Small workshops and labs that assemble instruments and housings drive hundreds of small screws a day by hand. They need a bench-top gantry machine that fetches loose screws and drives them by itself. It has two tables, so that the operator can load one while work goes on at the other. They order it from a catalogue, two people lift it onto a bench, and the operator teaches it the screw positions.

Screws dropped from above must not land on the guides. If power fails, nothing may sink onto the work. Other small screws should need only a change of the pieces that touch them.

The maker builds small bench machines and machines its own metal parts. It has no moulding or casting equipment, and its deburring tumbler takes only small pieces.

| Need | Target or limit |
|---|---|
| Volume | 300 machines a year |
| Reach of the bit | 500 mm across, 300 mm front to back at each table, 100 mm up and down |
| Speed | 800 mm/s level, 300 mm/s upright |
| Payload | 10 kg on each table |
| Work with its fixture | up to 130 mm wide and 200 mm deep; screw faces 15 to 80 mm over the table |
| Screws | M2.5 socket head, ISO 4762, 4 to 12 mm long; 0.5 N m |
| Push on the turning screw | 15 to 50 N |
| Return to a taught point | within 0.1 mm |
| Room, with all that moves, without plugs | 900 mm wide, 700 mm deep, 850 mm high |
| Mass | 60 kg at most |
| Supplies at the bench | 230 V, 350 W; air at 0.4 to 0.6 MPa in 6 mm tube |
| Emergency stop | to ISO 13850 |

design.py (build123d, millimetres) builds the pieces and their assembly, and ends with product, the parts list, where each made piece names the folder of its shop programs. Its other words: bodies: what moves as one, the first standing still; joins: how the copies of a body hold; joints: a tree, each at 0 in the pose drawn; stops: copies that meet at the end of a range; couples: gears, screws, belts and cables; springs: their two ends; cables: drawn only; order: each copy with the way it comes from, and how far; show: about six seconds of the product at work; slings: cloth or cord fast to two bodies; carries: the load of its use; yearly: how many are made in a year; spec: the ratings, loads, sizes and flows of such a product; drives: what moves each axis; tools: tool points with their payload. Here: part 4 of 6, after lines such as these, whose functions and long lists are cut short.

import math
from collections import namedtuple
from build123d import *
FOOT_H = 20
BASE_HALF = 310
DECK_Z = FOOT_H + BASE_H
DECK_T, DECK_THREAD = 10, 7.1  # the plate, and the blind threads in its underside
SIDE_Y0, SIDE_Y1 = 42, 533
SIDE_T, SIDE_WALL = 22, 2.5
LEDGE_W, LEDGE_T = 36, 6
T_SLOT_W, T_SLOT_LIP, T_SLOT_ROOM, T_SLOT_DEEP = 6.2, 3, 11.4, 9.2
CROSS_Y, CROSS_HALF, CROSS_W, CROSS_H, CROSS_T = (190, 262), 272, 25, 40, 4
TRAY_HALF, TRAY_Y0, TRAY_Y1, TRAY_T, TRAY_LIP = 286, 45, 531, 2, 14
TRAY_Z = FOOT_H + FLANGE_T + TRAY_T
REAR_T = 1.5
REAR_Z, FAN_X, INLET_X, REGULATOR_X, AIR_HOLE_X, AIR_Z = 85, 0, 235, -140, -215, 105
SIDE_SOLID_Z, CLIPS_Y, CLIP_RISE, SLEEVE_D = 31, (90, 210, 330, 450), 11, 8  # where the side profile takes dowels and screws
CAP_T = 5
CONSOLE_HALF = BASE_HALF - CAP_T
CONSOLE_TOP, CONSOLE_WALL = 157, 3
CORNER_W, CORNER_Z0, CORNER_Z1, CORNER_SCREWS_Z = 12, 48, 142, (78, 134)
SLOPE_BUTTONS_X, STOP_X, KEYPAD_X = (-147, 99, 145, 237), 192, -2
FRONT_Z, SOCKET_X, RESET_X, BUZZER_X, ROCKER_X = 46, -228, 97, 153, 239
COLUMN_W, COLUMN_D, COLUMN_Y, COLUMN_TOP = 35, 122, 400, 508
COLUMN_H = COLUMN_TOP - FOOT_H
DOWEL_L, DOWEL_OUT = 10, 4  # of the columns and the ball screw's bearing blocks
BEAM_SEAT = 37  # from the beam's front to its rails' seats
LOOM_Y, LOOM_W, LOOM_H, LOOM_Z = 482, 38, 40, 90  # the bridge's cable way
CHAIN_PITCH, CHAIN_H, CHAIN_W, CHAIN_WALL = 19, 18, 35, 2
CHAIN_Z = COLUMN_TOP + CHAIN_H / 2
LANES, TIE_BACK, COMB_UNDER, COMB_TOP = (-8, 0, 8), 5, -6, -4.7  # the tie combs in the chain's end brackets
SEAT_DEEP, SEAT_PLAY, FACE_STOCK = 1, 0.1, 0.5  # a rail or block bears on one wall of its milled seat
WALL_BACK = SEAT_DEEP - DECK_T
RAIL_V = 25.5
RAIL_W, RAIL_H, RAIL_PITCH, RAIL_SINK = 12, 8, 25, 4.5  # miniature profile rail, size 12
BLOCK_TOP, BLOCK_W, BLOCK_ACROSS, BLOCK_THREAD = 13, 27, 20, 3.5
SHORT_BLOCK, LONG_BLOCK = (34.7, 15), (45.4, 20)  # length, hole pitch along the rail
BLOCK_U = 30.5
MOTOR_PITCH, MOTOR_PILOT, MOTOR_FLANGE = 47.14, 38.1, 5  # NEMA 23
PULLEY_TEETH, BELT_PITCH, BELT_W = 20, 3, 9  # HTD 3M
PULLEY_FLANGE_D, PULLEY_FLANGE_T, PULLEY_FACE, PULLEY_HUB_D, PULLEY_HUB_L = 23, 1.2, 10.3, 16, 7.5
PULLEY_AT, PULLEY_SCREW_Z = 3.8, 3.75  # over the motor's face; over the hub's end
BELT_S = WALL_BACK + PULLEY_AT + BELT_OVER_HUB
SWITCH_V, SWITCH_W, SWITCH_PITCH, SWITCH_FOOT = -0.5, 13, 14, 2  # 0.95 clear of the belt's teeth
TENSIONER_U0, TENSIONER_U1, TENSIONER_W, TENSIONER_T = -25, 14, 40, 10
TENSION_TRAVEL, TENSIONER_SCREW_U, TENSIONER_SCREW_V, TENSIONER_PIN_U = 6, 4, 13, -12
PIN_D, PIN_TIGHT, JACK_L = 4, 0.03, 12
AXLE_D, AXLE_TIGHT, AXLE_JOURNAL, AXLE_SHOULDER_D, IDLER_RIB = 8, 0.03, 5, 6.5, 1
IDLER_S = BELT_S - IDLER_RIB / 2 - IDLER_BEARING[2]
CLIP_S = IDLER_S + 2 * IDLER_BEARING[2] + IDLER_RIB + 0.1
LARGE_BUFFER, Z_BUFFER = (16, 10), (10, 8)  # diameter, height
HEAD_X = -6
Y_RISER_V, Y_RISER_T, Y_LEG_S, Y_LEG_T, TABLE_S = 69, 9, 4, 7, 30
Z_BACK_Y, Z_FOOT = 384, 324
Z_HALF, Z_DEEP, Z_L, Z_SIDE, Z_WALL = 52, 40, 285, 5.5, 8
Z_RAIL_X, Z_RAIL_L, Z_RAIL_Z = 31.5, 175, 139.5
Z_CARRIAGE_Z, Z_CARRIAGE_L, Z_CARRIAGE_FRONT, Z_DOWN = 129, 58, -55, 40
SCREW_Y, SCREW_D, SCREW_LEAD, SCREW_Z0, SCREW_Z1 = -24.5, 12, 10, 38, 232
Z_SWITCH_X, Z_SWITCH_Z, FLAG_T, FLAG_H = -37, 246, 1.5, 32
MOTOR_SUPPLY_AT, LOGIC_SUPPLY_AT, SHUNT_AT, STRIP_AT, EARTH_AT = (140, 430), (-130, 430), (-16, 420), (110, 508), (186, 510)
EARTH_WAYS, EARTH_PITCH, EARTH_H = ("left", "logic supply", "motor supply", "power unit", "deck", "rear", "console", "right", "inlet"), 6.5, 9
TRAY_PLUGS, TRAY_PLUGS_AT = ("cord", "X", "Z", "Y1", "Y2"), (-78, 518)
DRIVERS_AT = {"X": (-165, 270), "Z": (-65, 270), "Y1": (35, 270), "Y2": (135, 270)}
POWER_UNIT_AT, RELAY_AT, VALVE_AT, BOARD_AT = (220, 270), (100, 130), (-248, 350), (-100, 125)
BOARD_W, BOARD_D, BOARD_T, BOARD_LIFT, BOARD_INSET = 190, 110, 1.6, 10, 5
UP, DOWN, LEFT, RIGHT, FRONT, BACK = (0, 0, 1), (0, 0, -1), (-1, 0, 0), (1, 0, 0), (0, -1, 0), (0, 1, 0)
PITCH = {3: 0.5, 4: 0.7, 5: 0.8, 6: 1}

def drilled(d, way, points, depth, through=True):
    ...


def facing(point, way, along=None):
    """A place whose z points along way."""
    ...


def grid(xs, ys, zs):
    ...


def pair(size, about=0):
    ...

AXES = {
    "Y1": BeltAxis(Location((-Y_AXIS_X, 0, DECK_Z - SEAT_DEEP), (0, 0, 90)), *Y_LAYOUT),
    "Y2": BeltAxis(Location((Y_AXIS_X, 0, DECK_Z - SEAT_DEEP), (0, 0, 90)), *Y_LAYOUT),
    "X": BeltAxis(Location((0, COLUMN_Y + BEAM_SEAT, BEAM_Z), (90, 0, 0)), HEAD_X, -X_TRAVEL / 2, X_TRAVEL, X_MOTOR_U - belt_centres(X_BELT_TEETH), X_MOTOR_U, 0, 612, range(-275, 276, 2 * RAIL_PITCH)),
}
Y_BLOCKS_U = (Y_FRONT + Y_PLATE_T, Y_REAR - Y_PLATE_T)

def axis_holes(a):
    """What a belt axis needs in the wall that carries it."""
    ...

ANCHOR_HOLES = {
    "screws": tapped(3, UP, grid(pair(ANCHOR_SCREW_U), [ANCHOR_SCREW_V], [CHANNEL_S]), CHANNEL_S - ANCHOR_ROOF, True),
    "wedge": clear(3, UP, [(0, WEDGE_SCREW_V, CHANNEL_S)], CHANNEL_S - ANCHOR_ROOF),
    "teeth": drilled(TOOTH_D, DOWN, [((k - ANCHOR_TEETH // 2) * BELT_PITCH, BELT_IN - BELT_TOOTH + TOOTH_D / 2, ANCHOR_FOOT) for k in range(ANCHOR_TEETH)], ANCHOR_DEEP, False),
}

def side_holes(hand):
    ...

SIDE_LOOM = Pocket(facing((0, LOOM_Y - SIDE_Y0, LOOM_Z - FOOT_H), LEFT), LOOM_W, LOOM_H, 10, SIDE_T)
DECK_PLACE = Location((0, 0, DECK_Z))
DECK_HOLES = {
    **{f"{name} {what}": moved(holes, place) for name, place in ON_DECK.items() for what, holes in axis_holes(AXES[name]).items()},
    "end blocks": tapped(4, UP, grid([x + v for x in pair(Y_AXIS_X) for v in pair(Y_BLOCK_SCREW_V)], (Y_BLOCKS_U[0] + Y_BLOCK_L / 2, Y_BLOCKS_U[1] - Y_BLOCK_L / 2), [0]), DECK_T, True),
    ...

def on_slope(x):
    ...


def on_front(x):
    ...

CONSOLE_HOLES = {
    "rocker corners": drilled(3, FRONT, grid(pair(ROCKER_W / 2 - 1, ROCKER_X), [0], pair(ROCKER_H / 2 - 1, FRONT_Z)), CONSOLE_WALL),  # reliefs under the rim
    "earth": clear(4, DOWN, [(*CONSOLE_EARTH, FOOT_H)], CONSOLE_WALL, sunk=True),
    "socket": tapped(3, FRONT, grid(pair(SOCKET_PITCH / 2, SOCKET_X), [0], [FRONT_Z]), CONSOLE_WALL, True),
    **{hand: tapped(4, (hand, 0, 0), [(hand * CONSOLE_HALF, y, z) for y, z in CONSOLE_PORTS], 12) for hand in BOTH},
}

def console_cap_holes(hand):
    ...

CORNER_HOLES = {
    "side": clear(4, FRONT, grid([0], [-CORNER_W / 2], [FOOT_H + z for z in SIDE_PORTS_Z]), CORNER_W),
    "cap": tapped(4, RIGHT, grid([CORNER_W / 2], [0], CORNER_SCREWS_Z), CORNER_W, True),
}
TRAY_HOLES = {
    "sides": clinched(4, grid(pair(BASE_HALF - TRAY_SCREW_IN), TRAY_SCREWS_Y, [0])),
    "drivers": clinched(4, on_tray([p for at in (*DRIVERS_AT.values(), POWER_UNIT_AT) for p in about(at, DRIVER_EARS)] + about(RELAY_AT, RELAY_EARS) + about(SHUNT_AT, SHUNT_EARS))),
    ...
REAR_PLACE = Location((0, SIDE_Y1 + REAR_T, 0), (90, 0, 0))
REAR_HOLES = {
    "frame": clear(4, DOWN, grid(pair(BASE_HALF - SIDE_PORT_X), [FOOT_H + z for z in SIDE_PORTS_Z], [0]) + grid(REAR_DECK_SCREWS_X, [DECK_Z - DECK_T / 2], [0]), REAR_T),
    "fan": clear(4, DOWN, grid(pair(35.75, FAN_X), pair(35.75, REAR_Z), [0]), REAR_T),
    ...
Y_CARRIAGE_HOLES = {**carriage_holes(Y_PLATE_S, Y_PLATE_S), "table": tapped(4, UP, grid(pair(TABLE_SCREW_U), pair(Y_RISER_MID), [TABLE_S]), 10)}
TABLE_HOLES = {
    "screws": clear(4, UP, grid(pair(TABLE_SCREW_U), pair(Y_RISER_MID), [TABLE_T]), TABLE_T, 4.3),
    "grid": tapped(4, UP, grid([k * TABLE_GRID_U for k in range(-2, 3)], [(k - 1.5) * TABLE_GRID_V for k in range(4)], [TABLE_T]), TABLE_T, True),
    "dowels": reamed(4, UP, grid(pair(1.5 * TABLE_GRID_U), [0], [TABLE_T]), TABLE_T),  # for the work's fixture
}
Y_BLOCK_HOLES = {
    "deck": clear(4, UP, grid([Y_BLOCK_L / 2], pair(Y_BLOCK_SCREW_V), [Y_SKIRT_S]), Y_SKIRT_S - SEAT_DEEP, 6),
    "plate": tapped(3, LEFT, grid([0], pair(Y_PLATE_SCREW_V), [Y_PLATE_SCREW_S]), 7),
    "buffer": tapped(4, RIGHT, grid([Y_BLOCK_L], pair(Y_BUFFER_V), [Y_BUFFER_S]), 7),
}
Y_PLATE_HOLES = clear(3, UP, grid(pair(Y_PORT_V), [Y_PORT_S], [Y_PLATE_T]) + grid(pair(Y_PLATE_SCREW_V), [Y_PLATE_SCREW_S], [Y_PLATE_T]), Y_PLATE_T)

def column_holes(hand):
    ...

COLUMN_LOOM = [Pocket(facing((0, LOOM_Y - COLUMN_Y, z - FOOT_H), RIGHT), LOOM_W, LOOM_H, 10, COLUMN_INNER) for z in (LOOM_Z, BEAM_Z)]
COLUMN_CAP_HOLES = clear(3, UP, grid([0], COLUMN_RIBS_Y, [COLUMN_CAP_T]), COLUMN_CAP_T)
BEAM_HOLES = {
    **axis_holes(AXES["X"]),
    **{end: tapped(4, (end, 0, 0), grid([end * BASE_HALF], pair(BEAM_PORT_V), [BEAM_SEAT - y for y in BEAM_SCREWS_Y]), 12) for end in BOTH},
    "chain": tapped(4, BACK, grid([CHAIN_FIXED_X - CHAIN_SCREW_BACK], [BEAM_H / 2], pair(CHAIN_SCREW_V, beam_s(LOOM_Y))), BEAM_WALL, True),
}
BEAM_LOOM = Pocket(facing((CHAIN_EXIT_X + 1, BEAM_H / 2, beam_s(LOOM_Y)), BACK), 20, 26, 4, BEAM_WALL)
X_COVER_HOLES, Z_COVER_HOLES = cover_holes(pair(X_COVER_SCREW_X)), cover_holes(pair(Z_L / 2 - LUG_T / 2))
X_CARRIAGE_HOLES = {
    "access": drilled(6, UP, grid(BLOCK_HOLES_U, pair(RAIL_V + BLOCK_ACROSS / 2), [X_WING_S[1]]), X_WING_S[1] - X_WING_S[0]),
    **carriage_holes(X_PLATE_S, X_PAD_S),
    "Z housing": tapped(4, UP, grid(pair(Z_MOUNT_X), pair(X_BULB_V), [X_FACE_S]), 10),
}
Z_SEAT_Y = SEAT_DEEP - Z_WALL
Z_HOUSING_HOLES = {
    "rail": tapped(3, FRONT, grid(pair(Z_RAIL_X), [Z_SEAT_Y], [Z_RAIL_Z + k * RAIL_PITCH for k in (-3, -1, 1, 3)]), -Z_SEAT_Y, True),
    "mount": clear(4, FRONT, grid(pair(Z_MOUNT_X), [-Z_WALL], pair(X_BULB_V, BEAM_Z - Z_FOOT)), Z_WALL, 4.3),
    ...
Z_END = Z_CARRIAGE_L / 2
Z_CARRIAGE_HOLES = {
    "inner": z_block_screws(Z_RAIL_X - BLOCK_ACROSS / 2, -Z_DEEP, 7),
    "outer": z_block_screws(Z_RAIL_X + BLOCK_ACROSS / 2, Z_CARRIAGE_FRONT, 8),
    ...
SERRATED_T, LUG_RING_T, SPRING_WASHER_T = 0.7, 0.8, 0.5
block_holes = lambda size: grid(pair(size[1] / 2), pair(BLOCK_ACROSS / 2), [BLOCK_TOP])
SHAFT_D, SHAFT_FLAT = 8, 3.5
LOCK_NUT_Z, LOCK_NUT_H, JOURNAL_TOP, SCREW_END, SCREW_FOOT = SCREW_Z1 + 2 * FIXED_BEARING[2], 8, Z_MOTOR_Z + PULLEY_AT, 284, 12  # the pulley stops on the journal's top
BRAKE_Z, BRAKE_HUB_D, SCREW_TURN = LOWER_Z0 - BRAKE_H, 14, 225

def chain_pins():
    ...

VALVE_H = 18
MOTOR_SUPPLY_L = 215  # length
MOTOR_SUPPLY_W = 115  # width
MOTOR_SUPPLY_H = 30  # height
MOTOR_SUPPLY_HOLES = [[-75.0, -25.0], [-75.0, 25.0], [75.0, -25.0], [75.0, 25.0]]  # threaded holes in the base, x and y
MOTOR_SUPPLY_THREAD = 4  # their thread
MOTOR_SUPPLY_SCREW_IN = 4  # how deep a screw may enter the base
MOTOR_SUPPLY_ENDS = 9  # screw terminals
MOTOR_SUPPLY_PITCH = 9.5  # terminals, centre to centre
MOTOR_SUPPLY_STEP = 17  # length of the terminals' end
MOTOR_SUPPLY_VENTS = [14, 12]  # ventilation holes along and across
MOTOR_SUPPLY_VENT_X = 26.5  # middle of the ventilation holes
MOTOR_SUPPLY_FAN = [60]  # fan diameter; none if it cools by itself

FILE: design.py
def make_motor_supply_supply():
    edge = MOTOR_SUPPLY_L / 2 - MOTOR_SUPPLY_STEP  # the cover ends here, the terminals begin
    side = -MOTOR_SUPPLY_W / 2 + 3 + MOTOR_SUPPLY_ENDS * MOTOR_SUPPLY_PITCH / 2  # middle of the terminals
    low = Align.CENTER, Align.CENTER, Align.MIN
    with BuildPart() as supply:
        with Locations((-MOTOR_SUPPLY_STEP / 2, 0, 0)):
            Box(MOTOR_SUPPLY_L - MOTOR_SUPPLY_STEP, MOTOR_SUPPLY_W, MOTOR_SUPPLY_H, align=low)
        Box(MOTOR_SUPPLY_L, MOTOR_SUPPLY_W, 1.5, align=low)
        with Locations((edge + MOTOR_SUPPLY_STEP / 2 - 1, side, 0)):
            Box(MOTOR_SUPPLY_STEP - 2, MOTOR_SUPPLY_ENDS * MOTOR_SUPPLY_PITCH + 1.5, MOTOR_SUPPLY_H - 13, align=low)
        with Locations(*[(edge + MOTOR_SUPPLY_STEP / 2 - 1, side + (k - MOTOR_SUPPLY_ENDS / 2) * MOTOR_SUPPLY_PITCH, 0) for k in range(MOTOR_SUPPLY_ENDS + 1)]):
            Box(MOTOR_SUPPLY_STEP - 2, 1.5, MOTOR_SUPPLY_H - 5, align=low)
        with Locations(*[(edge + MOTOR_SUPPLY_STEP / 2, side + (k + 0.5 - MOTOR_SUPPLY_ENDS / 2) * MOTOR_SUPPLY_PITCH, MOTOR_SUPPLY_H - 13) for k in range(MOTOR_SUPPLY_ENDS)]):
            Cylinder(MOTOR_SUPPLY_PITCH * 0.35, 2.5, align=low)  # terminal screws
        with Locations(*[(edge + MOTOR_SUPPLY_STEP / 2, side + (k + 0.5 - MOTOR_SUPPLY_ENDS / 2) * MOTOR_SUPPLY_PITCH, MOTOR_SUPPLY_H - 10.5) for k in range(MOTOR_SUPPLY_ENDS)]):
            Box(MOTOR_SUPPLY_PITCH * 0.6, 1, 1.6, mode=Mode.SUBTRACT)
        with Locations(Location((edge, MOTOR_SUPPLY_W / 2 - 5, MOTOR_SUPPLY_H / 2), (0, 90, 0))):
            Cylinder(2.5, 4, align=low)  # trims the output voltage
        with Locations((MOTOR_SUPPLY_VENT_X, 0, MOTOR_SUPPLY_H)):
            with GridLocations(8, 8, *MOTOR_SUPPLY_VENTS):
                Cylinder(2.5, 2, mode=Mode.SUBTRACT)
        for fan in MOTOR_SUPPLY_FAN:
            with BuildSketch(Plane.XY.offset(MOTOR_SUPPLY_H)):
                with Locations((-MOTOR_SUPPLY_L / 2 + fan / 2 + 8, 0)):
                    for r in (1, 0.78, 0.56):
                        Circle(r * fan / 2)
                        Circle(r * fan / 2 - 4, mode=Mode.SUBTRACT)
                    Rectangle(fan, 3, mode=Mode.SUBTRACT)
                    Rectangle(3, fan, mode=Mode.SUBTRACT)
            extrude(amount=-1, mode=Mode.SUBTRACT)
        with Locations(*[(x, y, 0) for x, y in MOTOR_SUPPLY_HOLES]):
            Cylinder(MOTOR_SUPPLY_THREAD / 2, MOTOR_SUPPLY_SCREW_IN, align=low, mode=Mode.SUBTRACT)
    return supply.part


def make_motor_supply_terminal_cover():
    edge = MOTOR_SUPPLY_L / 2 - MOTOR_SUPPLY_STEP
    with BuildPart() as cover:
        with Locations((edge + 0.3, -MOTOR_SUPPLY_W / 2 + 3 + MOTOR_SUPPLY_ENDS * MOTOR_SUPPLY_PITCH / 2, MOTOR_SUPPLY_H - 0.5)):
            Box(MOTOR_SUPPLY_STEP - 0.3, MOTOR_SUPPLY_ENDS * MOTOR_SUPPLY_PITCH + 1.5, 1.2, align=(Align.MIN, Align.CENTER, Align.MAX))
        with Locations((MOTOR_SUPPLY_L / 2, -MOTOR_SUPPLY_W / 2 + 3 + MOTOR_SUPPLY_ENDS * MOTOR_SUPPLY_PITCH / 2, MOTOR_SUPPLY_H - 0.5)):
            Box(1.2, MOTOR_SUPPLY_ENDS * MOTOR_SUPPLY_PITCH + 1.5, 7, align=(Align.MAX, Align.CENTER, Align.MAX))
    return cover.part


# enclosed power supply 24 V 108 W, 4.5 A, 129 x 97 x 30
LOGIC_SUPPLY_L = 129  # length
LOGIC_SUPPLY_W = 97  # width
LOGIC_SUPPLY_H = 30  # height
LOGIC_SUPPLY_HOLES = [[-52.5, -38.5], [-52.5, 38.5], [52.5, -38.5], [52.5, 38.5]]  # threaded holes in the base, x and y
LOGIC_SUPPLY_THREAD = 3  # their thread
LOGIC_SUPPLY_SCREW_IN = 2  # how deep a screw may enter the base
LOGIC_SUPPLY_ENDS = 7  # screw terminals
LOGIC_SUPPLY_PITCH = 9.5  # terminals, centre to centre
LOGIC_SUPPLY_STEP = 17  # length of the terminals' end
LOGIC_SUPPLY_VENTS = [12, 10]  # ventilation holes along and across
LOGIC_SUPPLY_VENT_X = -8.5  # middle of the ventilation holes
LOGIC_SUPPLY_FAN = []  # fan diameter; none if it cools by itself


def make_logic_supply_supply():
    edge = LOGIC_SUPPLY_L / 2 - LOGIC_SUPPLY_STEP  # the cover ends here, the terminals begin
    side = -LOGIC_SUPPLY_W / 2 + 3 + LOGIC_SUPPLY_ENDS * LOGIC_SUPPLY_PITCH / 2  # middle of the terminals
    low = Align.CENTER, Align.CENTER, Align.MIN
    with BuildPart() as supply:
        with Locations((-LOGIC_SUPPLY_STEP / 2, 0, 0)):
            Box(LOGIC_SUPPLY_L - LOGIC_SUPPLY_STEP, LOGIC_SUPPLY_W, LOGIC_SUPPLY_H, align=low)
        Box(LOGIC_SUPPLY_L, LOGIC_SUPPLY_W, 1.5, align=low)
        with Locations((edge + LOGIC_SUPPLY_STEP / 2 - 1, side, 0)):
            Box(LOGIC_SUPPLY_STEP - 2, LOGIC_SUPPLY_ENDS * LOGIC_SUPPLY_PITCH + 1.5, LOGIC_SUPPLY_H - 13, align=low)
        with Locations(*[(edge + LOGIC_SUPPLY_STEP / 2 - 1, side + (k - LOGIC_SUPPLY_ENDS / 2) * LOGIC_SUPPLY_PITCH, 0) for k in range(LOGIC_SUPPLY_ENDS + 1)]):
            Box(LOGIC_SUPPLY_STEP - 2, 1.5, LOGIC_SUPPLY_H - 5, align=low)
        with Locations(*[(edge + LOGIC_SUPPLY_STEP / 2, side + (k + 0.5 - LOGIC_SUPPLY_ENDS / 2) * LOGIC_SUPPLY_PITCH, LOGIC_SUPPLY_H - 13) for k in range(LOGIC_SUPPLY_ENDS)]):
            Cylinder(LOGIC_SUPPLY_PITCH * 0.35, 2.5, align=low)  # terminal screws
        with Locations(*[(edge + LOGIC_SUPPLY_STEP / 2, side + (k + 0.5 - LOGIC_SUPPLY_ENDS / 2) * LOGIC_SUPPLY_PITCH, LOGIC_SUPPLY_H - 10.5) for k in range(LOGIC_SUPPLY_ENDS)]):
            Box(LOGIC_SUPPLY_PITCH * 0.6, 1, 1.6, mode=Mode.SUBTRACT)
        with Locations(Location((edge, LOGIC_SUPPLY_W / 2 - 5, LOGIC_SUPPLY_H / 2), (0, 90, 0))):
            Cylinder(2.5, 4, align=low)  # trims the output voltage
        with Locations((LOGIC_SUPPLY_VENT_X, 0, LOGIC_SUPPLY_H)):
            with GridLocations(8, 8, *LOGIC_SUPPLY_VENTS):
                Cylinder(2.5, 2, mode=Mode.SUBTRACT)
        for fan in LOGIC_SUPPLY_FAN:
            with BuildSketch(Plane.XY.offset(LOGIC_SUPPLY_H)):
                with Locations((-LOGIC_SUPPLY_L / 2 + fan / 2 + 8, 0)):
                    for r in (1, 0.78, 0.56):
                        Circle(r * fan / 2)
                        Circle(r * fan / 2 - 4, mode=Mode.SUBTRACT)
                    Rectangle(fan, 3, mode=Mode.SUBTRACT)
                    Rectangle(3, fan, mode=Mode.SUBTRACT)
            extrude(amount=-1, mode=Mode.SUBTRACT)
        with Locations(*[(x, y, 0) for x, y in LOGIC_SUPPLY_HOLES]):
            Cylinder(LOGIC_SUPPLY_THREAD / 2, LOGIC_SUPPLY_SCREW_IN, align=low, mode=Mode.SUBTRACT)
    return supply.part


def make_logic_supply_terminal_cover():
    edge = LOGIC_SUPPLY_L / 2 - LOGIC_SUPPLY_STEP
    with BuildPart() as cover:
        with Locations((edge + 0.3, -LOGIC_SUPPLY_W / 2 + 3 + LOGIC_SUPPLY_ENDS * LOGIC_SUPPLY_PITCH / 2, LOGIC_SUPPLY_H - 0.5)):
            Box(LOGIC_SUPPLY_STEP - 0.3, LOGIC_SUPPLY_ENDS * LOGIC_SUPPLY_PITCH + 1.5, 1.2, align=(Align.MIN, Align.CENTER, Align.MAX))
        with Locations((LOGIC_SUPPLY_L / 2, -LOGIC_SUPPLY_W / 2 + 3 + LOGIC_SUPPLY_ENDS * LOGIC_SUPPLY_PITCH / 2, LOGIC_SUPPLY_H - 0.5)):
            Box(1.2, LOGIC_SUPPLY_ENDS * LOGIC_SUPPLY_PITCH + 1.5, 7, align=(Align.MAX, Align.CENTER, Align.MAX))
    return cover.part


# axial fan 80 x 80 x 25, 24 V, 64 m3/h
FAN_S = 80  # side of the square frame
FAN_T = 25  # depth of the frame
FAN_P = 71.5  # pitch of the four screw holes
FAN_HOLE = 4.3  # screw hole
FAN_FL = 4  # thickness of each of the two flanges
FAN_BORE = 76.4  # air duct's inner diameter
FAN_HUB = 35  # rotor hub's diameter
FAN_BLADES = 7  # blades
FAN_ARMS = 4  # struts that hold the motor
FAN_ARM = 3  # depth of the struts
FAN_WIRE = 1.4  # lead's outer diameter


def make_fan_frame():
    with BuildPart() as frame:
        with BuildSketch(Plane.XY, Plane.XY.offset(FAN_T - FAN_FL)):
            RectangleRounded(FAN_S, FAN_S, (FAN_S - FAN_P) * 0.42)
        extrude(amount=FAN_FL)
        with Locations((0, 0, FAN_T / 2)):
            Cylinder(FAN_S / 2 - 0.2, FAN_T)
            Cylinder(FAN_BORE / 2, FAN_T, mode=Mode.SUBTRACT)
        with Locations((0, 0, FAN_ARM / 2)):
            Cylinder(FAN_HUB / 2, FAN_ARM)  # motor's base, with the circuit board inside
        reach = (FAN_BORE + 1 - FAN_HUB) / 2 + 1
        for k in range(FAN_ARMS):
            with Locations(Location((0, 0, 0), (0, 0, 360 / FAN_ARMS * k - 90)) * Location((FAN_HUB / 2 - 1 + reach / 2, 0, FAN_ARM / 2))):
                Box(reach, 2 * FAN_WIRE + 1.4, FAN_ARM)
        with Locations(*[(x, y, FAN_T / 2) for x in (-FAN_P / 2, FAN_P / 2) for y in (-FAN_P / 2, FAN_P / 2)]):
            Cylinder(FAN_HOLE / 2, FAN_T, mode=Mode.SUBTRACT)
        with Locations((0, -FAN_HUB / 2 + 1 - FAN_S / 2, FAN_WIRE / 2)):
            Box(2 * FAN_WIRE + 0.1, FAN_S, FAN_WIRE + 0.1, mode=Mode.SUBTRACT)  # the leads' channel, out through the flange
    return frame.part


def make_fan_rotor():
    low, high = FAN_ARM + 0.4, FAN_T - 0.5
    tall, tip = high - low - 0.8, FAN_BORE / 2 - 0.012 * FAN_S - 0.1
    with BuildPart() as blade:
        for r, lean in ((FAN_HUB / 2 - 0.6, 48), (tip + 2, 28)):
            c, s = math.cos(math.radians(lean)), math.sin(math.radians(lean))
            half = tall / s / 2 * 0.94
            with BuildSketch(Plane((r, 0, (low + high) / 2), (0, c, s), (1, 0, 0))):
                with BuildLine():
                    ThreePointArc((-half, 0), (0, half * 0.14 + 0.5 + FAN_S / 150), (half, 0))
                    ThreePointArc((half, 0), (0, half * 0.14), (-half, 0))
                make_face()
        loft()
        with Locations((0, 0, (low + high) / 2)):
            Cylinder(tip, high - low, mode=Mode.INTERSECT)
    with BuildPart() as rotor:
        with Locations((0, 0, (low + high) / 2)):
            Cylinder(FAN_HUB / 2, high - low)
        fillet(rotor.edges().group_by(Axis.Z)[-1], FAN_HUB * 0.04)
        for k in range(FAN_BLADES):
            add(blade.part.rotate(Axis.Z, 360 / FAN_BLADES * k))
    return rotor.part


def make_fan_leads():
    start, end = -FAN_HUB / 2 + 0.9, -FAN_S / 2 - 12  # the first 12 mm of about 300
    with BuildPart() as leads:
        with Locations(*[Location((x, (start + end) / 2, FAN_WIRE / 2), (90, 0, 0)) for x in (-FAN_WIRE / 2, FAN_WIRE / 2)]):
            Cylinder(FAN_WIRE / 2 - 0.02, start - end)
    return leads.part


# T-slot nut for profile, slot 6, M6, drop-in with ball, steel
SLOT_NUT_THREAD = 6  # thread diameter
SLOT_NUT_L = 17  # length along the groove
SLOT_NUT_W = 10.6  # width under the lips
SLOT_NUT_B = 5  # thickness under the lips
SLOT_NUT_EDGE = 3.2  # height of the upright sides, above the bevels
SLOT_NUT_NECK = 5.9  # width of the rib that stands in the opening
SLOT_NUT_RIB = 0.9  # height of that rib
SLOT_NUT_END = 6  # from the thread's axis to the near end
SLOT_NUT_BALL = 3  # diameter of the sprung ball
SLOT_NUT_OUT = 1.2  # the ball stands out, pressed in by the groove's floor


def make_slot_nut_nut():
    low = SLOT_NUT_W / 2 - (SLOT_NUT_B - SLOT_NUT_EDGE)  # half the width of the underside, between 45 degree bevels
    with BuildPart() as nut:
        with BuildSketch(Plane.YZ.offset(-SLOT_NUT_END)):
            with BuildLine():
                Polyline((-SLOT_NUT_W / 2, 0), (-SLOT_NUT_W / 2, -SLOT_NUT_EDGE), (-low, -SLOT_NUT_B), (low, -SLOT_NUT_B), (SLOT_NUT_W / 2, -SLOT_NUT_EDGE), (SLOT_NUT_W / 2, 0),
                         (SLOT_NUT_NECK / 2, 0), (SLOT_NUT_NECK / 2, SLOT_NUT_RIB), (-SLOT_NUT_NECK / 2, SLOT_NUT_RIB), (-SLOT_NUT_NECK / 2, 0), close=True)
            make_face()
        extrude(amount=SLOT_NUT_L)
        with Locations((SLOT_NUT_L - SLOT_NUT_END - SLOT_NUT_BALL / 2 - 0.6, 0, SLOT_NUT_BALL / 2 - SLOT_NUT_B - SLOT_NUT_OUT)):
            Sphere(SLOT_NUT_BALL / 2)  # the sprung ball, which presses on the groove's floor
        Cylinder(SLOT_NUT_THREAD / 2, 4 * SLOT_NUT_B, mode=Mode.SUBTRACT)
    return nut.part


# rubber foot 38 x 20, screw hole M6, 36 kg
RUBBER_FOOT_D = 38  # diameter at the product
RUBBER_FOOT_D2 = 32  # diameter at the floor
RUBBER_FOOT_H = 20  # height
RUBBER_FOOT_HOLE = 6.4  # hole for the screw
RUBBER_FOOT_SINK = 13  # recess for the screw's head
RUBBER_FOOT_SEAT = 5.6  # from the product to the face under the screw's head
RUBBER_FOOT_WASHER = 14.6  # washer's outside diameter


def make_rubber_foot_foot():
    with BuildPart() as foot:
        with Locations((0, 0, -RUBBER_FOOT_H / 2)):
            Cone(RUBBER_FOOT_D2 / 2, RUBBER_FOOT_D / 2, RUBBER_FOOT_H)
        fillet(foot.edges().group_by(Axis.Z)[0], 0.08 * RUBBER_FOOT_H + 0.3)
        with Locations((0, 0, -RUBBER_FOOT_H / 2)):
            Cylinder(RUBBER_FOOT_HOLE / 2, RUBBER_FOOT_H, mode=Mode.SUBTRACT)
        with Locations((0, 0, -(RUBBER_FOOT_H + RUBBER_FOOT_SEAT) / 2)):
            Cylinder(RUBBER_FOOT_SINK / 2, RUBBER_FOOT_H - RUBBER_FOOT_SEAT, mode=Mode.SUBTRACT)
        with Locations((0, 0, 0.5 - RUBBER_FOOT_SEAT)):
            Cylinder(RUBBER_FOOT_WASHER / 2, 1, mode=Mode.SUBTRACT)  # the washer, moulded in
    return foot.part


def make_rubber_foot_washer():
    with BuildPart() as washer:
        with Locations((0, 0, 0.5 - RUBBER_FOOT_SEAT)):
            Cylinder(RUBBER_FOOT_WASHER / 2, 1)
            Cylinder(RUBBER_FOOT_HOLE / 2, 1, mode=Mode.SUBTRACT)
    return washer.part


# hole plug 13 mm, flat head 16.5, panel 0.8 to 3.2
HOLE_PLUG_HOLE = 13  # hole in the panel
HOLE_PLUG_HEAD = 16.5  # head diameter
HOLE_PLUG_TALL = 1.5  # head height above the panel
HOLE_PLUG_CROWN = 0.3  # how much of that is domed
HOLE_PLUG_DEEP = 9.5  # depth behind the panel's front
HOLE_PLUG_PANEL_MIN = 0.8  # thinnest panel
HOLE_PLUG_PANEL_MAX = 3.2  # thickest panel
HOLE_PLUG_WALL = 1.09  # finger thickness
HOLE_PLUG_FINGERS = 4  # fingers


def make_hole_plug_plug():
    ball = (HOLE_PLUG_HEAD ** 2 / 4 + HOLE_PLUG_CROWN ** 2) / (2 * HOLE_PLUG_CROWN)
    shank, barb = HOLE_PLUG_HOLE / 2 - 0.05, HOLE_PLUG_HOLE / 2 + 0.2 + HOLE_PLUG_HOLE * 0.01
    with BuildPart() as plug:
        with Locations((0, 0, HOLE_PLUG_TALL / 2)):
            Cylinder(HOLE_PLUG_HEAD / 2, HOLE_PLUG_TALL)
        with Locations((0, 0, HOLE_PLUG_TALL - ball)):
            Sphere(ball, mode=Mode.INTERSECT)  # the head's crown
        with Locations((0, 0, -HOLE_PLUG_DEEP / 2)):
            Cylinder(shank - 0.5, HOLE_PLUG_DEEP)
        with Locations((0, 0, -HOLE_PLUG_PANEL_MIN / 4)):
            Cylinder(shank, HOLE_PLUG_PANEL_MIN / 2)
        with Locations((0, 0, -(HOLE_PLUG_PANEL_MIN / 2 + HOLE_PLUG_PANEL_MAX + 0.6) / 2)):
            Cone(barb, shank, HOLE_PLUG_PANEL_MAX + 0.6 - HOLE_PLUG_PANEL_MIN / 2)  # long ramp: wedges behind thin and thick panels
        with Locations((0, 0, -(HOLE_PLUG_PANEL_MAX + 0.6 + HOLE_PLUG_DEEP) / 2)):
            Cone(shank - 0.5, barb, HOLE_PLUG_DEEP - HOLE_PLUG_PANEL_MAX - 0.6)
        with Locations((0, 0, -HOLE_PLUG_DEEP / 2)):
            Cylinder(shank - HOLE_PLUG_WALL, HOLE_PLUG_DEEP, mode=Mode.SUBTRACT)
        with Locations((0, 0, -HOLE_PLUG_DEEP / 2 - 0.4)):
            with PolarLocations(HOLE_PLUG_HOLE / 2, HOLE_PLUG_FINGERS):
                Box(HOLE_PLUG_HOLE * 0.5, 0.8 + HOLE_PLUG_HOLE * 0.06, HOLE_PLUG_DEEP - 0.8, mode=Mode.SUBTRACT)  # slots between the fingers
    return plug.part


CATALOGUE = {
    "Motor caps": {"bought": "NEMA stepper motor 23, 56 x 56, D shaft 8, 1.2 N m", "material": "die-cast aluminium", "finish": "aluminium", "grams": 105.8},
    "Motor stator": {"bought": "NEMA stepper motor 23, 56 x 56, D shaft 8, 1.2 N m", "material": "laminated steel", "finish": "black paint", "grams": 584.8},
    "Motor shaft": {"bought": "NEMA stepper motor 23, 56 x 56, D shaft 8, 1.2 N m", "material": "stainless steel 303", "finish": "ground steel", "grams": 9.4},
    "Motor leads": {"bought": "NEMA stepper motor 23, 56 x 56, D shaft 8, 1.2 N m", "material": "copper wire in pvc", "finish": "red plastic", "grams": 0.36},
    "Push button body": {"bought": "panel push button 19 mm, momentary, flush, 5 A", "material": "stainless steel 304", "finish": "stainless steel", "grams": 21.6, "threads": [{"male": True, "d": 19, "pitch": 1, "from": [0.0, 0.0, 0.0], "to": [0.0, 0.0, -16.0]}]},
    "Push button": {"bought": "panel push button 19 mm, momentary, flush, 5 A", "material": "stainless steel 304", "finish": "stainless steel", "grams": 3.6},
    "Push button nut": {"bought": "panel push button 19 mm, momentary, flush, 5 A", "material": "nickel brass", "finish": "nickel", "grams": 4.2, "threads": [{"male": False, "d": 19, "pitch": 1, "from": [0.0, 0.0, -2.0], "to": [0.0, 0.0, -5.0]}]},
    "Emergency stop body": {"bought": "emergency stop button 16 mm, 30 mm head, twist release, 2 NC", "material": "pa6", "finish": "#f2c014 plastic", "grams": 5, "threads": [{"male": True, "d": 16, "pitch": 1, "from": [0.0, 0.0, -9.5], "to": [0.0, 0.0, -0.5]}]},
    "Emergency stop head": {"bought": "emergency stop button 16 mm, 30 mm head, twist release, 2 NC", "material": "pa6", "finish": "red plastic", "grams": 6},
    "Emergency stop nut": {"bought": "emergency stop button 16 mm, 30 mm head, twist release, 2 NC", "material": "pa6", "finish": "grey plastic", "grams": 1.5, "threads": [{"male": False, "d": 16, "pitch": 1, "from": [0.0, 0.0, -5.9], "to": [0.0, 0.0, -2.0]}]},
    "Emergency stop contacts": {"bought": "emergency stop button 16 mm, 30 mm head, twist release, 2 NC", "material": "pa6", "finish": "grey plastic", "grams": 5},
    "Mains switch housing": {"bought": "lit rocker switch 31 x 25, cut-out 28.5 x 22, 2-pole, 16 A, 230 V", "material": "pa66", "finish": "black plastic", "grams": 11.2},
    "Mains switch rocker": {"bought": "lit rocker switch 31 x 25, cut-out 28.5 x 22, 2-pole, 16 A, 230 V", "material": "pc", "finish": "red plastic", "grams": 3.8},
    "Mains inlet": {"bought": "IEC appliance inlet C14, 10 A, with fuse, screwed, 4.8 mm tabs", "material": "pa6", "finish": "black plastic", "grams": 18},
    "Motor supply": {"bought": "enclosed power supply 48 V 350 W, 7.3 A, 215 x 115 x 30", "material": "aluminium", "finish": "aluminium", "grams": 760, "threads": [{"male": False, "d": 4, "pitch": 0.7, "from": [-75.0, -25.0, 0.0], "to": [-75.0, -25.0, 4.0]}, {"male": False, "d": 4, "pitch": 0.7, "from": [-75.0, 25.0, 0.0], "to": [-75.0, 25.0, 4.0]}, {"male": False, "d": 4, "pitch": 0.7, "from": [75.0, -25.0, 0.0], "to": [75.0, -25.0, 4.0]}, {"male": False, "d": 4, "pitch": 0.7, "from": [75.0, 25.0, 0.0], "to": [75.0, 25.0, 4.0]}]},
    "Motor supply cover": {"bought": "enclosed power supply 48 V 350 W, 7.3 A, 215 x 115 x 30", "material": "pc", "finish": "clear", "grams": 2.6},
    "Logic supply": {"bought": "enclosed power supply 24 V 108 W, 4.5 A, 129 x 97 x 30", "material": "aluminium", "finish": "aluminium", "grams": 340, "threads": [{"male": False, "d": 3, "pitch": 0.5, "from": [-52.5, -38.5, 0.0], "to": [-52.5, -38.5, 2.0]}, {"male": False, "d": 3, "pitch": 0.5, "from": [-52.5, 38.5, 0.0], "to": [-52.5, 38.5, 2.0]}, {"male": False, "d": 3, "pitch": 0.5, "from": [52.5, -38.5, 0.0], "to": [52.5, -38.5, 2.0]}, {"male": False, "d": 3, "pitch": 0.5, "from": [52.5, 38.5, 0.0], "to": [52.5, 38.5, 2.0]}]},
    "Logic supply cover": {"bought": "enclosed power supply 24 V 108 W, 4.5 A, 129 x 97 x 30", "material": "pc", "finish": "clear", "grams": 2.0},
    "Fan frame": {"bought": "axial fan 80 x 80 x 25, 24 V, 64 m3/h", "material": "pbt, glass-filled", "finish": "black plastic", "grams": 43.5},
    "Fan rotor": {"bought": "axial fan 80 x 80 x 25, 24 V, 64 m3/h", "material": "pbt, glass-filled, on a steel ring magnet", "finish": "dark grey plastic", "grams": 30.0},
    "Fan leads": {"bought": "axial fan 80 x 80 x 25, 24 V, 64 m3/h", "material": "copper wire in pvc", "finish": "red and black plastic", "grams": 0.18},
    "Slot nut": {"bought": "T-slot nut for profile, slot 6, M6, drop-in with ball, steel", "material": "mild steel", "finish": "zinc steel", "grams": 6.1, "threads": [{"male": False, "d": 6, "pitch": 1, "from": [0.0, 0.0, 0.9], "to": [0.0, 0.0, -5.0]}]},
    "Foot": {"bought": "rubber foot 38 x 20, screw hole M6, 36 kg", "material": "rubber", "finish": "black rubber", "grams": 21.72},
    "Foot washer": {"bought": "rubber foot 38 x 20, screw hole M6, 36 kg", "material": "zinc steel", "finish": "zinc steel", "grams": 1.05},
    "Hole plug": {"bought": "hole plug 13 mm, flat head 16.5, panel 0.8 to 3.2", "material": "pa66", "finish": "black plastic", "grams": 0.71},
}


# ---------------------------------------------------------------- what goes where
PIECES, AT, BODY, AXIS = {}, {}, {}, {}
HERE = Location()
ALU, PROFILE, STEEL, STAINLESS = "aluminium 6061-T6", "aluminium 6063-T6", "steel DC01", "stainless steel 304"
SILVER, BLACK = "#dcdedb anodised", "black plastic"


def put(name, body, places, axis=None):
    places = places if isinstance(places, list) else [places]
    AT.setdefault(name, []).extend(places)
    BODY.setdefault(name, []).extend([body] * len(places))
    AXIS.setdefault(name, []).extend([axis] * len(places))


def made(name, material, body, places, axis=None, finish=SILVER):
    PIECES[name] = {"folder": name.lower().replace(" ", "_"), "material": material, "finish": finish}
    put(name, body, places, axis)


def bought(name, what, body, places, axis=None, **facts):
    PIECES[name] = {"bought": what, **facts}
    put(name, body, places, axis)


def unit(name, body, places, axis=None):
    PIECES[name] = CATALOGUE[name]
    put(name, body, places, axis)


def heads(holes, place, lift=0):
    """Where the screws of a hole pattern bear."""
    return [place * facing(p, holes.way) * Location((0, 0, lift - (holes.head[1] if holes.head else 0))) for p in holes.points]


def screws(name, what, body, holes, place, lift=0, axis=None):
    bought(name, what, body, heads(holes, place, lift), axis, finish="stainless steel")


def thread(male, d, start, end, pitch=None):
    return {"male": male, "d": d, "pitch": pitch or PITCH[d], "from": list(start), "to": list(end)}


def guide(axis, length, size):
    """A rail and its blocks are one bought unit."""
    what = f"miniature profile rail size 12, {length:g} long, with {'long' if size == LONG_BLOCK else 'standard'} carriage blocks"
    steel = dict(material="bearing steel", finish="ground steel")
    return (what, dict(steel, grams=round(0.65 * length))), (what, dict(steel, grams=round(1.1 * size[0]), threads=[thread(False, 3, p, (*p[:2], BLOCK_TOP - BLOCK_THREAD)) for p in block_holes(size)]))


def motor(axis, body, place):
    for part in ("Motor caps", "Motor stator", "Motor leads"):
        unit(part, body, place, axis)
    unit("Motor shaft", f"{axis} rotor", place, axis)
    pulley(f"{axis} rotor", place * Location((0, 0, PULLEY_AT)), axis)


def pulley(body, place, axis):
    bought("Pulley", "toothed pulley HTD 3M, 20 teeth, for a 9 mm belt, bore 8", body, place, axis, material="aluminium 6061", finish="aluminium", grams=10,
           threads=[thread(False, 3, *[(r * x, r * y, PULLEY_SCREW_Z) for r in (SHAFT_D / 2, PULLEY_HUB_D / 2)]) for x, y, _ in (BACK, RIGHT)])
    bought("Pulley set screw", "ISO4026 M3x4", body, [place * facing((0, SHAFT_FLAT + 4, PULLEY_SCREW_Z), BACK), place * facing((SHAFT_D / 2 + 4, 0, PULLEY_SCREW_Z), RIGHT)], axis)


def buffer(body, places, axis):
    name, (d, high), grams = ("Buffer", Z_BUFFER, 1.2) if axis == "Z" else ("Large buffer", LARGE_BUFFER, 3)
    bought(name, f"polyurethane buffer {d} x {high} with M4 stud", body, places, axis, material="TPU", finish="black rubber", grams=grams, threads=[thread(True, 4, (0, 0, 0), (0, 0, -5))])


def grommet(body, holes, place, axis, far_side=True):
    flip = Location((0, 0, -holes.depth), (180, 0, 0)) if far_side else HERE
    bought("Lead grommet", "sleeve grommet for a 10 mm hole, bore 7", body, [p * flip for p in heads(holes, place)], axis, material="rubber", finish="black rubber", grams=0.5)


def home_switch(body, place, axis):
    bought("Home switch", "slotted optical home switch 24 V, NPN, 5 mm slot", body, place, axis, material="PBT-GF30", finish=BLACK, grams=2)
    screws("Switch screw", "ISO7380 M3x8", body, drilled(3, UP, grid(pair(SWITCH_PITCH / 2), [0], [SWITCH_FOOT]), 0), place, axis=axis)


def liner(name, way, body, places):
    bought(name, f"edge grommet for a {way.w:g} x {way.h:g} cable way", body, places, material="rubber", finish="black rubber", grams=6 if way is SIDE_LOOM else 1.5)


def earth_lug(tag, holes, place, stud=False):
    """One wire's terminal between a serrated and a spring washer: under a screw, or under a nut on the wall's far side."""
    seat = heads(holes, place)[0] * (Location((0, 0, -holes.depth), (180, 0, 0)) if stud else HERE)
    over = lambda *heights: seat * Location((0, 0, sum(heights)))
    bought("Serrated washer", "serrated lock washer DIN 6798 A 4.3", "frame", seat, tag, material="spring steel", finish="zinc steel", grams=0.2)
    bought("Earth ring terminal", "ring terminal M4 for 1.5 mm2", "frame", over(SERRATED_T), tag, material="copper", finish="tin", grams=0.4)
    bought("Earth washer", "DIN137 M4", "frame", over(SERRATED_T, LUG_RING_T), tag)
    bought(*(("Earth nut", "ISO4032 M4") if stud else ("Earth screw", "ISO4762 M4x8")), "frame", over(SERRATED_T, LUG_RING_T, SPRING_WASHER_T), tag)


# Every set screw, and every screw of the motors, rails, carriages, belt wedges and head, goes in with medium-strength thread lock.
# The earth holes in aluminium are tapped or countersunk after anodising; the rear panel's paint is masked round its stud.
DOWEL = f"ISO2338 {PIN_D}x{DOWEL_L}"

# Base
made("Deck", ALU, "frame", DECK_PLACE)
CROSS_PLACES = [Location((0, y, DECK_Z - DECK_T)) for y in CROSS_Y]
made("Cross member", PROFILE, "frame", CROSS_PLACES)
screws("Cross member screw", "ISO4762 M4x10", "frame", DECK_HOLES["cross members"], DECK_PLACE, CROSS_T)
screws("Deck screw", "ISO4762 M4x12", "frame", DECK_HOLES["sides"], DECK_PLACE, LEDGE_T)
earth_lug("deck", DECK_HOLES["earth"], DECK_PLACE)
for hand, word in ((1, "Right"), (-1, "Left")):
    side, post = Location((hand * BASE_HALF, SIDE_Y0, FOOT_H)), Location((hand * BASE_HALF, COLUMN_Y, FOOT_H))
    made(f"{word} side profile", PROFILE, "frame", side)
    feet = [side * Location(p) for p in side_holes(hand)["feet"].points]
    unit("Foot", "frame", feet)
    unit("Foot washer", "frame", feet)
    screws("Foot screw", "ISO4762 M6x12", "frame", side_holes(hand)["feet"], side, 5.6)
    screws("Tray screw", "ISO4762 M4x14", "frame", side_holes(hand)["tray"], side)
    bought("Column dowel", DOWEL, "frame", heads(side_holes(hand)["dowels"], side, DOWEL_OUT - DOWEL_L), word)
    earth_lug(word.lower(), side_holes(hand)["earth"], side)
    corner = Location((hand * (CONSOLE_HALF - CORNER_W / 2), SIDE_Y0 - CORNER_W / 2, 0))
    made("Corner block", ALU, "frame", corner)
    screws("Corner screw", "ISO4762 M4x20", "frame", CORNER_HOLES["side"], corner)
    cap = Location((hand * (BASE_HALF - CAP_T / 2), 0, 0))
    made(f"{word} console cap", ALU, "frame", cap, finish="polished aluminium")
    screws("Console cap screw", "ISO10642 M4x14", "frame", console_cap_holes(hand), cap)
    # Columns
    made(f"{word} column", PROFILE, "frame", post)
    holes = column_holes(hand)
    unit("Slot nut", "frame", [post * facing((-hand * T_SLOT_LIP, y, z), (hand, 0, 0)) for _, y, z in holes["bolts"].points], word)
    screws("Column bolt", "ISO4762 M6x12", "frame", holes["bolts"], post, axis=word)
    unit("Hole plug", "frame", heads(holes["plugs"], post), word)
    screws("Beam screw", "ISO4762 M4x16", "frame", holes["beam"], post, axis=word)
    buffer("frame", heads(holes["buffer"], post), word)
    top = post * Location((hand * COLUMN_W / 2, 0, COLUMN_H))
    made("Column cap", STAINLESS, "frame", top, finish="stainless steel")
    screws("Column cap screw", "ISO7380 M3x8", "frame", COLUMN_CAP_HOLES, top)
liner("Loom grommet", SIDE_LOOM, "frame", facing((SIDE_T - BASE_HALF, LOOM_Y, LOOM_Z), RIGHT))
liner("Column grommet", COLUMN_LOOM[1], "frame", AT["Left column"][0] * COLUMN_LOOM[1].place)
bought("Sleeve clip", f"P-clip for {SLEEVE_D} mm, M4", "frame", heads(side_holes(1)["clips"], AT["Right side profile"][0]), material="PA6", finish=BLACK, grams=0.8)
screws("Clip screw", "ISO7380 M4x8", "frame", side_holes(1)["clips"], AT["Right side profile"][0], 2)

# Console
made("Console", PROFILE, "frame", HERE)
BUTTONS = [*[on_slope(x) for x in SLOPE_BUTTONS_X], on_front(RESET_X)]
unit("Push button body", "frame", BUTTONS)
for k, place in enumerate(BUTTONS):
    unit("Push button", f"button {k + 1}", place)
unit("Push button nut", "frame", [place * Location((0, 0, 2 - CONSOLE_WALL)) for place in BUTTONS])
STOP_PLACE = on_slope(STOP_X) * Location((0, 0, 0.5))
bought("Stop collar", "yellow legend disc for a 16 mm stop button", "frame", on_slope(STOP_X), material="PC", finish="#f2c014 plastic", grams=0.6)
unit("Emergency stop body", "frame", STOP_PLACE)
unit("Emergency stop head", "stop button", STOP_PLACE)
unit("Emergency stop contacts", "frame", STOP_PLACE)
unit("Emergency stop nut", "frame", STOP_PLACE * Location((0, 0, 1.5 - CONSOLE_WALL)))
unit("Mains switch housing", "frame", on_front(ROCKER_X))
unit("Mains switch rocker", "rocker", on_front(ROCKER_X))
KEYPAD = "membrane keypad with 3-digit LED display, 3.3 V, self-adhesive"
bought("Keypad", KEYPAD, "frame", on_slope(KEYPAD_X), material="PET", finish="#aab4c4 plastic", grams=25)
bought("Keypad display", KEYPAD, "frame", on_slope(KEYPAD_X), material="PC", finish="#3a2430 plastic", grams=0.4)
BUZZER = "flashing panel buzzer 16 mm, 24 V 0.5 W"
bought("Buzzer", BUZZER, "frame", on_front(BUZZER_X), material="PC", finish="#8e1418 plastic", grams=9, threads=[thread(True, 16, (0, 0, 0), (0, 0, -14), 1)])
bought("Buzzer nut", BUZZER, "frame", on_front(BUZZER_X) * Location((0, 0, -CONSOLE_WALL - 4)), material="PA6", finish=BLACK, grams=0.5, threads=[thread(False, 16, (0, 0, 0), (0, 0, 4), 1)])
SOCKET = "D-sub connector DE-9, female, panel mount"
bought("Pendant socket", SOCKET, "frame", on_front(SOCKET_X), material="steel", finish="nickel", grams=7)
bought("Socket insert", SOCKET, "frame", on_front(SOCKET_X), material="PBT-GF30", finish="#1c2438 plastic", grams=0.4)
bought("Jack post", "D-sub jack post, 4-40 UNC female, M3 male", "frame", heads(CONSOLE_HOLES["socket"], HERE, 0.8), material="brass", finish="nickel", grams=0.9,
       threads=[thread(True, 3, (0, 0, 0), (0, 0, -6)), thread(False, 2.85, (0, 0, 5), (0, 0, 1), 0.635)])
screws("Console earth stud", "ISO10642 M4x10", "frame", CONSOLE_HOLES["earth"], HERE)
earth_lug("console", CONSOLE_HOLES["earth"], HERE, stud=True)

# Tray
TRAY_PLACE = Location((0, 0, TRAY_Z))
at_tray = lambda spot, turn=0: Location((*spot, TRAY_Z), (0, 0, turn))
made("Tray", STEEL, "frame", TRAY_PLACE, finish="zinc steel")
unit("Motor supply", "frame", at_tray(MOTOR_SUPPLY_AT, 180))
unit("Motor supply cover", "frame", at_tray(MOTOR_SUPPLY_AT, 180))
unit("Logic supply", "frame", at_tray(LOGIC_SUPPLY_AT))
unit("Logic supply cover", "frame", at_tray(LOGIC_SUPPLY_AT))
under = lambda holes: holes._replace(way=DOWN, points=[(x, y, -TRAY_T) for x, y, _ in holes.points])
bought("Clinch nut M4", "CLINCH M4", "frame", heads(TRAY_HOLES["sides"], TRAY_PLACE) + heads(under(TRAY_HOLES["drivers"]), TRAY_PLACE) + heads(under(TRAY_HOLES["earth"]), TRAY_PLACE))
bought("Clinch nut M3", "CLINCH M3", "frame", [place for what in ("board", "valve", "strip", "plugs") for place in heads(under(TRAY_HOLES[what]), TRAY_PLACE)])
bought("Motor supply washer", "DIN137 M4", "frame", heads(under(TRAY_HOLES["motor supply"]), TRAY_PLACE))
screws("Motor supply screw", "ISO4762 M4x6", "frame", under(TRAY_HOLES["motor supply"]), TRAY_PLACE, 0.5)
bought("Logic supply washer", "DIN137 M3", "frame", heads(under(TRAY_HOLES["logic supply"]), TRAY_PLACE))
screws("Logic supply screw", "ISO4762 M3x4", "frame", under(TRAY_HOLES["logic supply"]), TRAY_PLACE, 0.5)
bought("Stepper driver", "microstep driver for 2-phase steppers, 20 to 80 V, 5.6 A", "frame", [at_tray(at) for at in DRIVERS_AT.values()], material="aluminium", finish="black paint", grams=280)
bought("Screwdriver power unit", "screwdriver power unit, 230 V in, 32 V 2 A out, with start input and clutch signal", "frame", at_tray(POWER_UNIT_AT), material="ABS V0", finish="dark grey plastic", grams=380)
bought("Stop relay", "safety relay 24 V 2 W, two channels, monitored reset, force-guided contacts of 230 V 6 A: one instant and two delayed by 0.3 s", "frame", at_tray(RELAY_AT),
       material="PBT-GF30 V0", finish="#f2c014 plastic", grams=200)
bought("Regeneration clamp", "shunt regulator with brake resistor, clamps at 52 V, 50 W mean and 400 W peak", "frame", at_tray(SHUNT_AT), material="aluminium", finish="aluminium", grams=150)
screws("Unit screw", "ISO7380 M4x8", "frame", TRAY_HOLES["drivers"], TRAY_PLACE, 3)
bought("Vacuum valve", "pneumatic solenoid valve 3/2, 24 V 2.5 W, with push-in fittings for 6 mm tube", "frame", at_tray(VALVE_AT), material="aluminium", finish="aluminium", grams=105)
screws("Valve screw", "ISO4762 M3x25", "frame", TRAY_HOLES["valve"], TRAY_PLACE, VALVE_H)
bought("Terminal strip", "mains distribution block, L, N and switched L with four lever terminals each, 450 V 32 A", "frame", at_tray(STRIP_AT), material="PA6 V0", finish="white plastic", grams=20)
screws("Strip screw", "ISO4762 M3x10", "frame", TRAY_HOLES["strip"], TRAY_PLACE, 6)
bought("Earth bar", f"brass earth bar with {len(EARTH_WAYS)} terminals for 1.5 mm2", "frame", at_tray(EARTH_AT), material="brass", finish="brass", grams=58)
bought("Earth washer", "DIN137 M4", "frame", heads(TRAY_HOLES["earth"], TRAY_PLACE, EARTH_H), "tray")
screws("Earth bar screw", "ISO4762 M4x14", "frame", TRAY_HOLES["earth"], TRAY_PLACE, EARTH_H + SPRING_WASHER_T)
bought("Tray plug block", f"connector block with {len(TRAY_PLUGS)} keyed latching plugs, 4 poles of 8 A each", "frame", at_tray(TRAY_PLUGS_AT), material="PA6 V0", finish="white plastic", grams=16)
screws("Plug block screw", "ISO4762 M3x8", "frame", TRAY_HOLES["plugs"], TRAY_PLACE, 3)
bought("Board standoff", "brass standoff M3 x 10, male and female", "frame", heads(TRAY_HOLES["board"], TRAY_PLACE), material="brass", finish="brass", grams=2,
       threads=[thread(True, 3, (0, 0, 0), (0, 0, -5)), thread(False, 3, (0, 0, BOARD_LIFT), (0, 0, BOARD_LIFT - 6))])
# The board and its plugs are reached from the front, with the console off; plug block, distribution block and earth bar from the back.
made("Controller board", "FR4", "frame", at_tray(BOARD_AT) * Location((0, 0, BOARD_LIFT)), finish="green")
screws("Board screw", "ISO4762 M3x6", "frame", TRAY_HOLES["board"], TRAY_PLACE, BOARD_LIFT + BOARD_T)

# Rear panel
made("Rear panel", STEEL, "frame", REAR_PLACE, finish="light grey paint")
screws("Rear panel screw", "ISO7380 M4x10", "frame", REAR_HOLES["frame"], REAR_PLACE)
FAN_PLACE = REAR_PLACE * Location((FAN_X, REAR_Z, REAR_T), (0, 0, 90))
for part in ("Fan frame", "Fan rotor", "Fan leads"):
    unit(part, "frame", FAN_PLACE)
screws("Fan screw", "ISO7380 M4x10", "frame", REAR_HOLES["fan"], REAR_PLACE)
bought("Fan nut", "ISO4032 M4", "frame", heads(REAR_HOLES["fan"], REAR_PLACE, -REAR_T - FAN_FL - 3.2))

unit("Mains inlet", "frame", facing((INLET_X, SIDE_Y1 + REAR_T, REAR_Z), BACK, LEFT))
screws("Inlet screw", "ISO10642 M3x10", "frame", REAR_HOLES["inlet"], REAR_PLACE, 3.16)
bought("Inlet nut", "ISO4032 M3", "frame", heads(REAR_HOLES["inlet"], REAR_PLACE, -REAR_T - 2.4))
screws("Earth stud", "ISO7380 M4x10", "frame", REAR_HOLES["earth"], REAR_PLACE)
earth_lug("rear", REAR_HOLES["earth"], REAR_PLACE, stud=True)
REGULATOR_AT = (REGULATOR_X, SIDE_Y1 + REAR_T, AIR_Z)
bought("Filter regulator", "air filter-regulator with gauge, 0.05 to 0.7 MPa, push-in fittings", "frame", Location(REGULATOR_AT), material="aluminium", finish="black paint", grams=230,
       threads=[thread(False, 4, (x, 0, 0), (x, 10, 0)) for x in pair(12)])
screws("Regulator screw", "ISO7380 M4x10", "frame", REAR_HOLES["regulator"], REAR_PLACE)
bought("Air grommet", "grommet for a 12 mm hole, bore 8", "frame", REAR_PLACE * Location((AIR_HOLE_X, AIR_Z, 0)), material="rubber", finish="black rubber", grams=0.8)

# Belt axes
for axis, a in AXES.items():
    kind, slide = axis[0], f"{axis} carriage"
    along = lambda u, v=0, s=0, turn=0: a.frame * Location((u, v, s), (0, 0, turn))
    (rail, rail_facts), (block, block_facts) = guide(axis, a.rail_l, SHORT_BLOCK)
    bought(f"{kind} rail", rail, "frame", [along(a.rail_u, v) for v in pair(RAIL_V)], axis, **rail_facts)
    screws("Rail screw", "ISO4762 M3x10", "frame", axis_holes(a)["rail"], a.frame, RAIL_H - RAIL_SINK, axis)
    bought(f"{kind} block", block, slide, [along(a.carriage + u, v) for u in pair(BLOCK_U) for v in pair(RAIL_V)], axis, **block_facts)
    made(f"{kind} carriage", PROFILE, slide, along(a.carriage), axis)
    holes = X_CARRIAGE_HOLES if kind == "X" else Y_CARRIAGE_HOLES
    screws("Inner block screw", "ISO4762 M3x8", slide, holes["inner"], along(a.carriage), axis=axis)
    screws("Outer block screw", "ISO4762 M3x6", slide, holes["outer"], along(a.carriage), axis=axis)
    made("Belt anchor", ALU, slide, along(a.carriage), axis, finish="aluminium")
    screws("Anchor screw", "ISO4762 M3x6", slide, holes["anchor"], along(a.carriage), axis=axis)
    made("Belt wedge", ALU, slide, along(a.carriage), axis, finish="aluminium")
    screws("Wedge screw", "ISO4762 M3x10", slide, ANCHOR_HOLES["wedge"], along(a.carriage), axis=axis)
    motor(axis, "frame", along(a.motor, 0, WALL_BACK, 0 if kind == "Y" else -90))
    screws("Motor screw", "ISO4762 M4x12", "frame", axis_holes(a)["motor"]._replace(way=DOWN), a.frame, MOTOR_FLANGE + DECK_T, axis)
    made("Tensioner", ALU, "frame", along(a.idler, 0, WALL_BACK), axis, finish="aluminium")
    locks = axis_holes(a)["tensioner"]._replace(way=DOWN)
    bought("Tensioner washer", "ISO7089 M4", "frame", heads(locks, a.frame, DECK_T + TENSIONER_T), axis)
    screws("Tensioner screw", "ISO4762 M4x18", "frame", locks, a.frame, DECK_T + TENSIONER_T + 0.8, axis)
    bought("Tensioner pin", "ISO2338 4x18", "frame", along(a.idler + TENSIONER_PIN_U, 0, -18), axis)
    bought("Jack screw", "ISO4026 M4x12", "frame", along(a.idler) * facing((TENSIONER_PIN_U - PIN_D / 2 - JACK_L, 0, WALL_BACK - TENSIONER_T / 2), LEFT), axis)
    made("Idler axle", "steel C45", "frame", along(a.idler), axis, finish="blackened steel")
    bought("Idler wheel", "toothed idler wheel HTD 3M, 20 teeth, for two 685 bearings", f"{axis} idler", along(a.idler, 0, BELT_S), axis, material="aluminium 6061", finish="aluminium", grams=5)
    for word, s in (("Lower", IDLER_S), ("Upper", BELT_S + IDLER_RIB / 2)):
        bought("Idler inner ring", "BEARING 685", "frame", along(a.idler, 0, s), f"{axis} {word}")
        bought("Idler outer ring", "BEARING 685", f"{axis} idler", along(a.idler, 0, s), f"{axis} {word}")
    bought("Idler clip", "DIN6799 3.2", "frame", along(a.idler, 0, CLIP_S + 0.05), axis)
    bought(f"{kind} belt", f"toothed belt HTD 3M, 9 wide, endless, {round(2 * (a.motor - a.idler) + PULLEY_TEETH * BELT_PITCH)} long", "frame",
           along(a.idler, 0, BELT_S), axis, material="rubber", finish="black rubber", grams=round((a.motor - a.idler) * 0.04), flexible=True)
    home_switch("frame", along(a.home, SWITCH_V, SEAT_DEEP), axis)
    grommet("frame", axis_holes(a)["lead"], a.frame, axis)
    if kind == "Y":
        for u, turn in zip(Y_BLOCKS_U, (0, 180)):
            end = along(u, 0, 0, turn)
            made("Y end block", ALU, "frame", end, axis)
            screws("End block screw", "ISO4762 M4x16", "frame", Y_BLOCK_HOLES["deck"], end, axis=axis)
            buffer("frame", heads(Y_BLOCK_HOLES["buffer"], end), axis)
            plate = end * facing((0, 0, 0), LEFT, FRONT)
            made("Y end plate", STAINLESS, "frame", plate, axis, finish="#4a545b stainless steel")
            screws("End plate screw", "ISO7380 M3x8", "frame", Y_PLATE_HOLES, plate, axis=axis)
        made("Y cover", PROFILE, "frame", along(sum(Y_BLOCKS_U) / 2), axis)
        made("Table", ALU, slide, along(a.carriage, 0, TABLE_S), axis)
        screws("Table screw", "ISO4762 M4x12", slide, TABLE_HOLES["screws"], along(a.carriage, 0, TABLE_S), axis=axis)

# Beam
X_FRAME = AXES["X"].frame
made("Beam", PROFILE, "frame", X_FRAME)
made("Beam back cover", PROFILE, "frame", X_FRAME)
X_COVER_PLACE = X_FRAME * Location((0, 0, BEAM_SEAT))
made("X cover", PROFILE, "frame", X_COVER_PLACE)
screws("X cover screw", "ISO7380 M3x12", "frame", X_COVER_HOLES, X_COVER_PLACE)
bought("Drag chain", "closed drag chain 14 x 29, pitch 19, R 43, 41 links, end brackets with tie combs", "frame", Location((0, LOOM_Y, CHAIN_Z)), material="PA6", finish="#222426 plastic", grams=230)
screws("Chain screw", "ISO7380 M4x6", "frame", BEAM_HOLES["chain"], X_FRAME, CHAIN_WALL)
liner("Beam grommet", BEAM_LOOM, "frame", X_FRAME * BEAM_LOOM.place)
for body, (x, z) in (("frame", chain_pins()[0]), ("X carriage", chain_pins()[-1])):
    bought("Cable tie", "cable tie 2.5 x 100", body, [Location((x - TIE_BACK, LOOM_Y + lane, CHAIN_Z + z)) for lane in LANES], body, material="PA6", finish=BLACK, grams=0.2, flexible=True)

# Z unit
Z_FRAME = Location((HEAD_X, Z_BACK_Y, Z_FOOT))
in_z = lambda x, y, z, turn=0: Z_FRAME * Location((x, y, z), (0, 0, turn))
on_z_wall = lambda x, y, z: Z_FRAME * facing((x, y, z), FRONT, UP)
XC, ZS = "X carriage", "Z slide"
made("Z housing", PROFILE, XC, Z_FRAME)
screws("Z housing screw", "ISO4762 M4x12", XC, Z_HOUSING_HOLES["mount"], Z_FRAME)
(rail, rail_facts), (block, block_facts) = guide("Z", Z_RAIL_L, LONG_BLOCK)
bought("Z rail", rail, XC, [on_z_wall(x, Z_SEAT_Y, Z_RAIL_Z) for x in pair(Z_RAIL_X)], **rail_facts)
screws("Rail screw", "ISO4762 M3x10", XC, Z_HOUSING_HOLES["rail"], Z_FRAME, RAIL_H - RAIL_SINK, "Z")
bought("Z block", block, ZS, [on_z_wall(x, Z_SEAT_Y, Z_CARRIAGE_Z) for x in pair(Z_RAIL_X)], **block_facts)
Z_CARRIAGE = in_z(0, 0, Z_CARRIAGE_Z)
made("Z carriage", PROFILE, ZS, Z_CARRIAGE)
screws("Z inner block screw", "ISO4762 M3x16", ZS, Z_CARRIAGE_HOLES["inner"], Z_CARRIAGE)
screws("Z outer block screw", "ISO4762 M3x30", ZS, Z_CARRIAGE_HOLES["outer"], Z_CARRIAGE)
buffer(ZS, heads(Z_CARRIAGE_HOLES["lower buffer"], Z_CARRIAGE) + heads(Z_CARRIAGE_HOLES["upper buffer"], Z_CARRIAGE), "Z")
made("Z flag", STEEL, ZS, Z_CARRIAGE * Location((0, 0, Z_END)), finish="zinc steel")
screws("Flag screw", "ISO7380 M3x6", ZS, Z_CARRIAGE_HOLES["flag"], Z_CARRIAGE, FLAG_T)
home_switch(XC, on_z_wall(Z_SWITCH_X, -Z_WALL, Z_SWITCH_Z), "Z")
grommet(XC, Z_HOUSING_HOLES["lead"], Z_FRAME, "Z")
BALL_SCREW = f"rolled ball screw with flanged nut {SCREW_D} x {SCREW_LEAD}, C7, ends machined"
bought("Ball screw", BALL_SCREW, "Z screw", in_z(0, SCREW_Y, 0, SCREW_TURN), material="bearing steel", finish="bright steel", grams=200, threads=[thread(True, 10, (0, 0, LOCK_NUT_Z), (0, 0, JOURNAL_TOP), 1)])
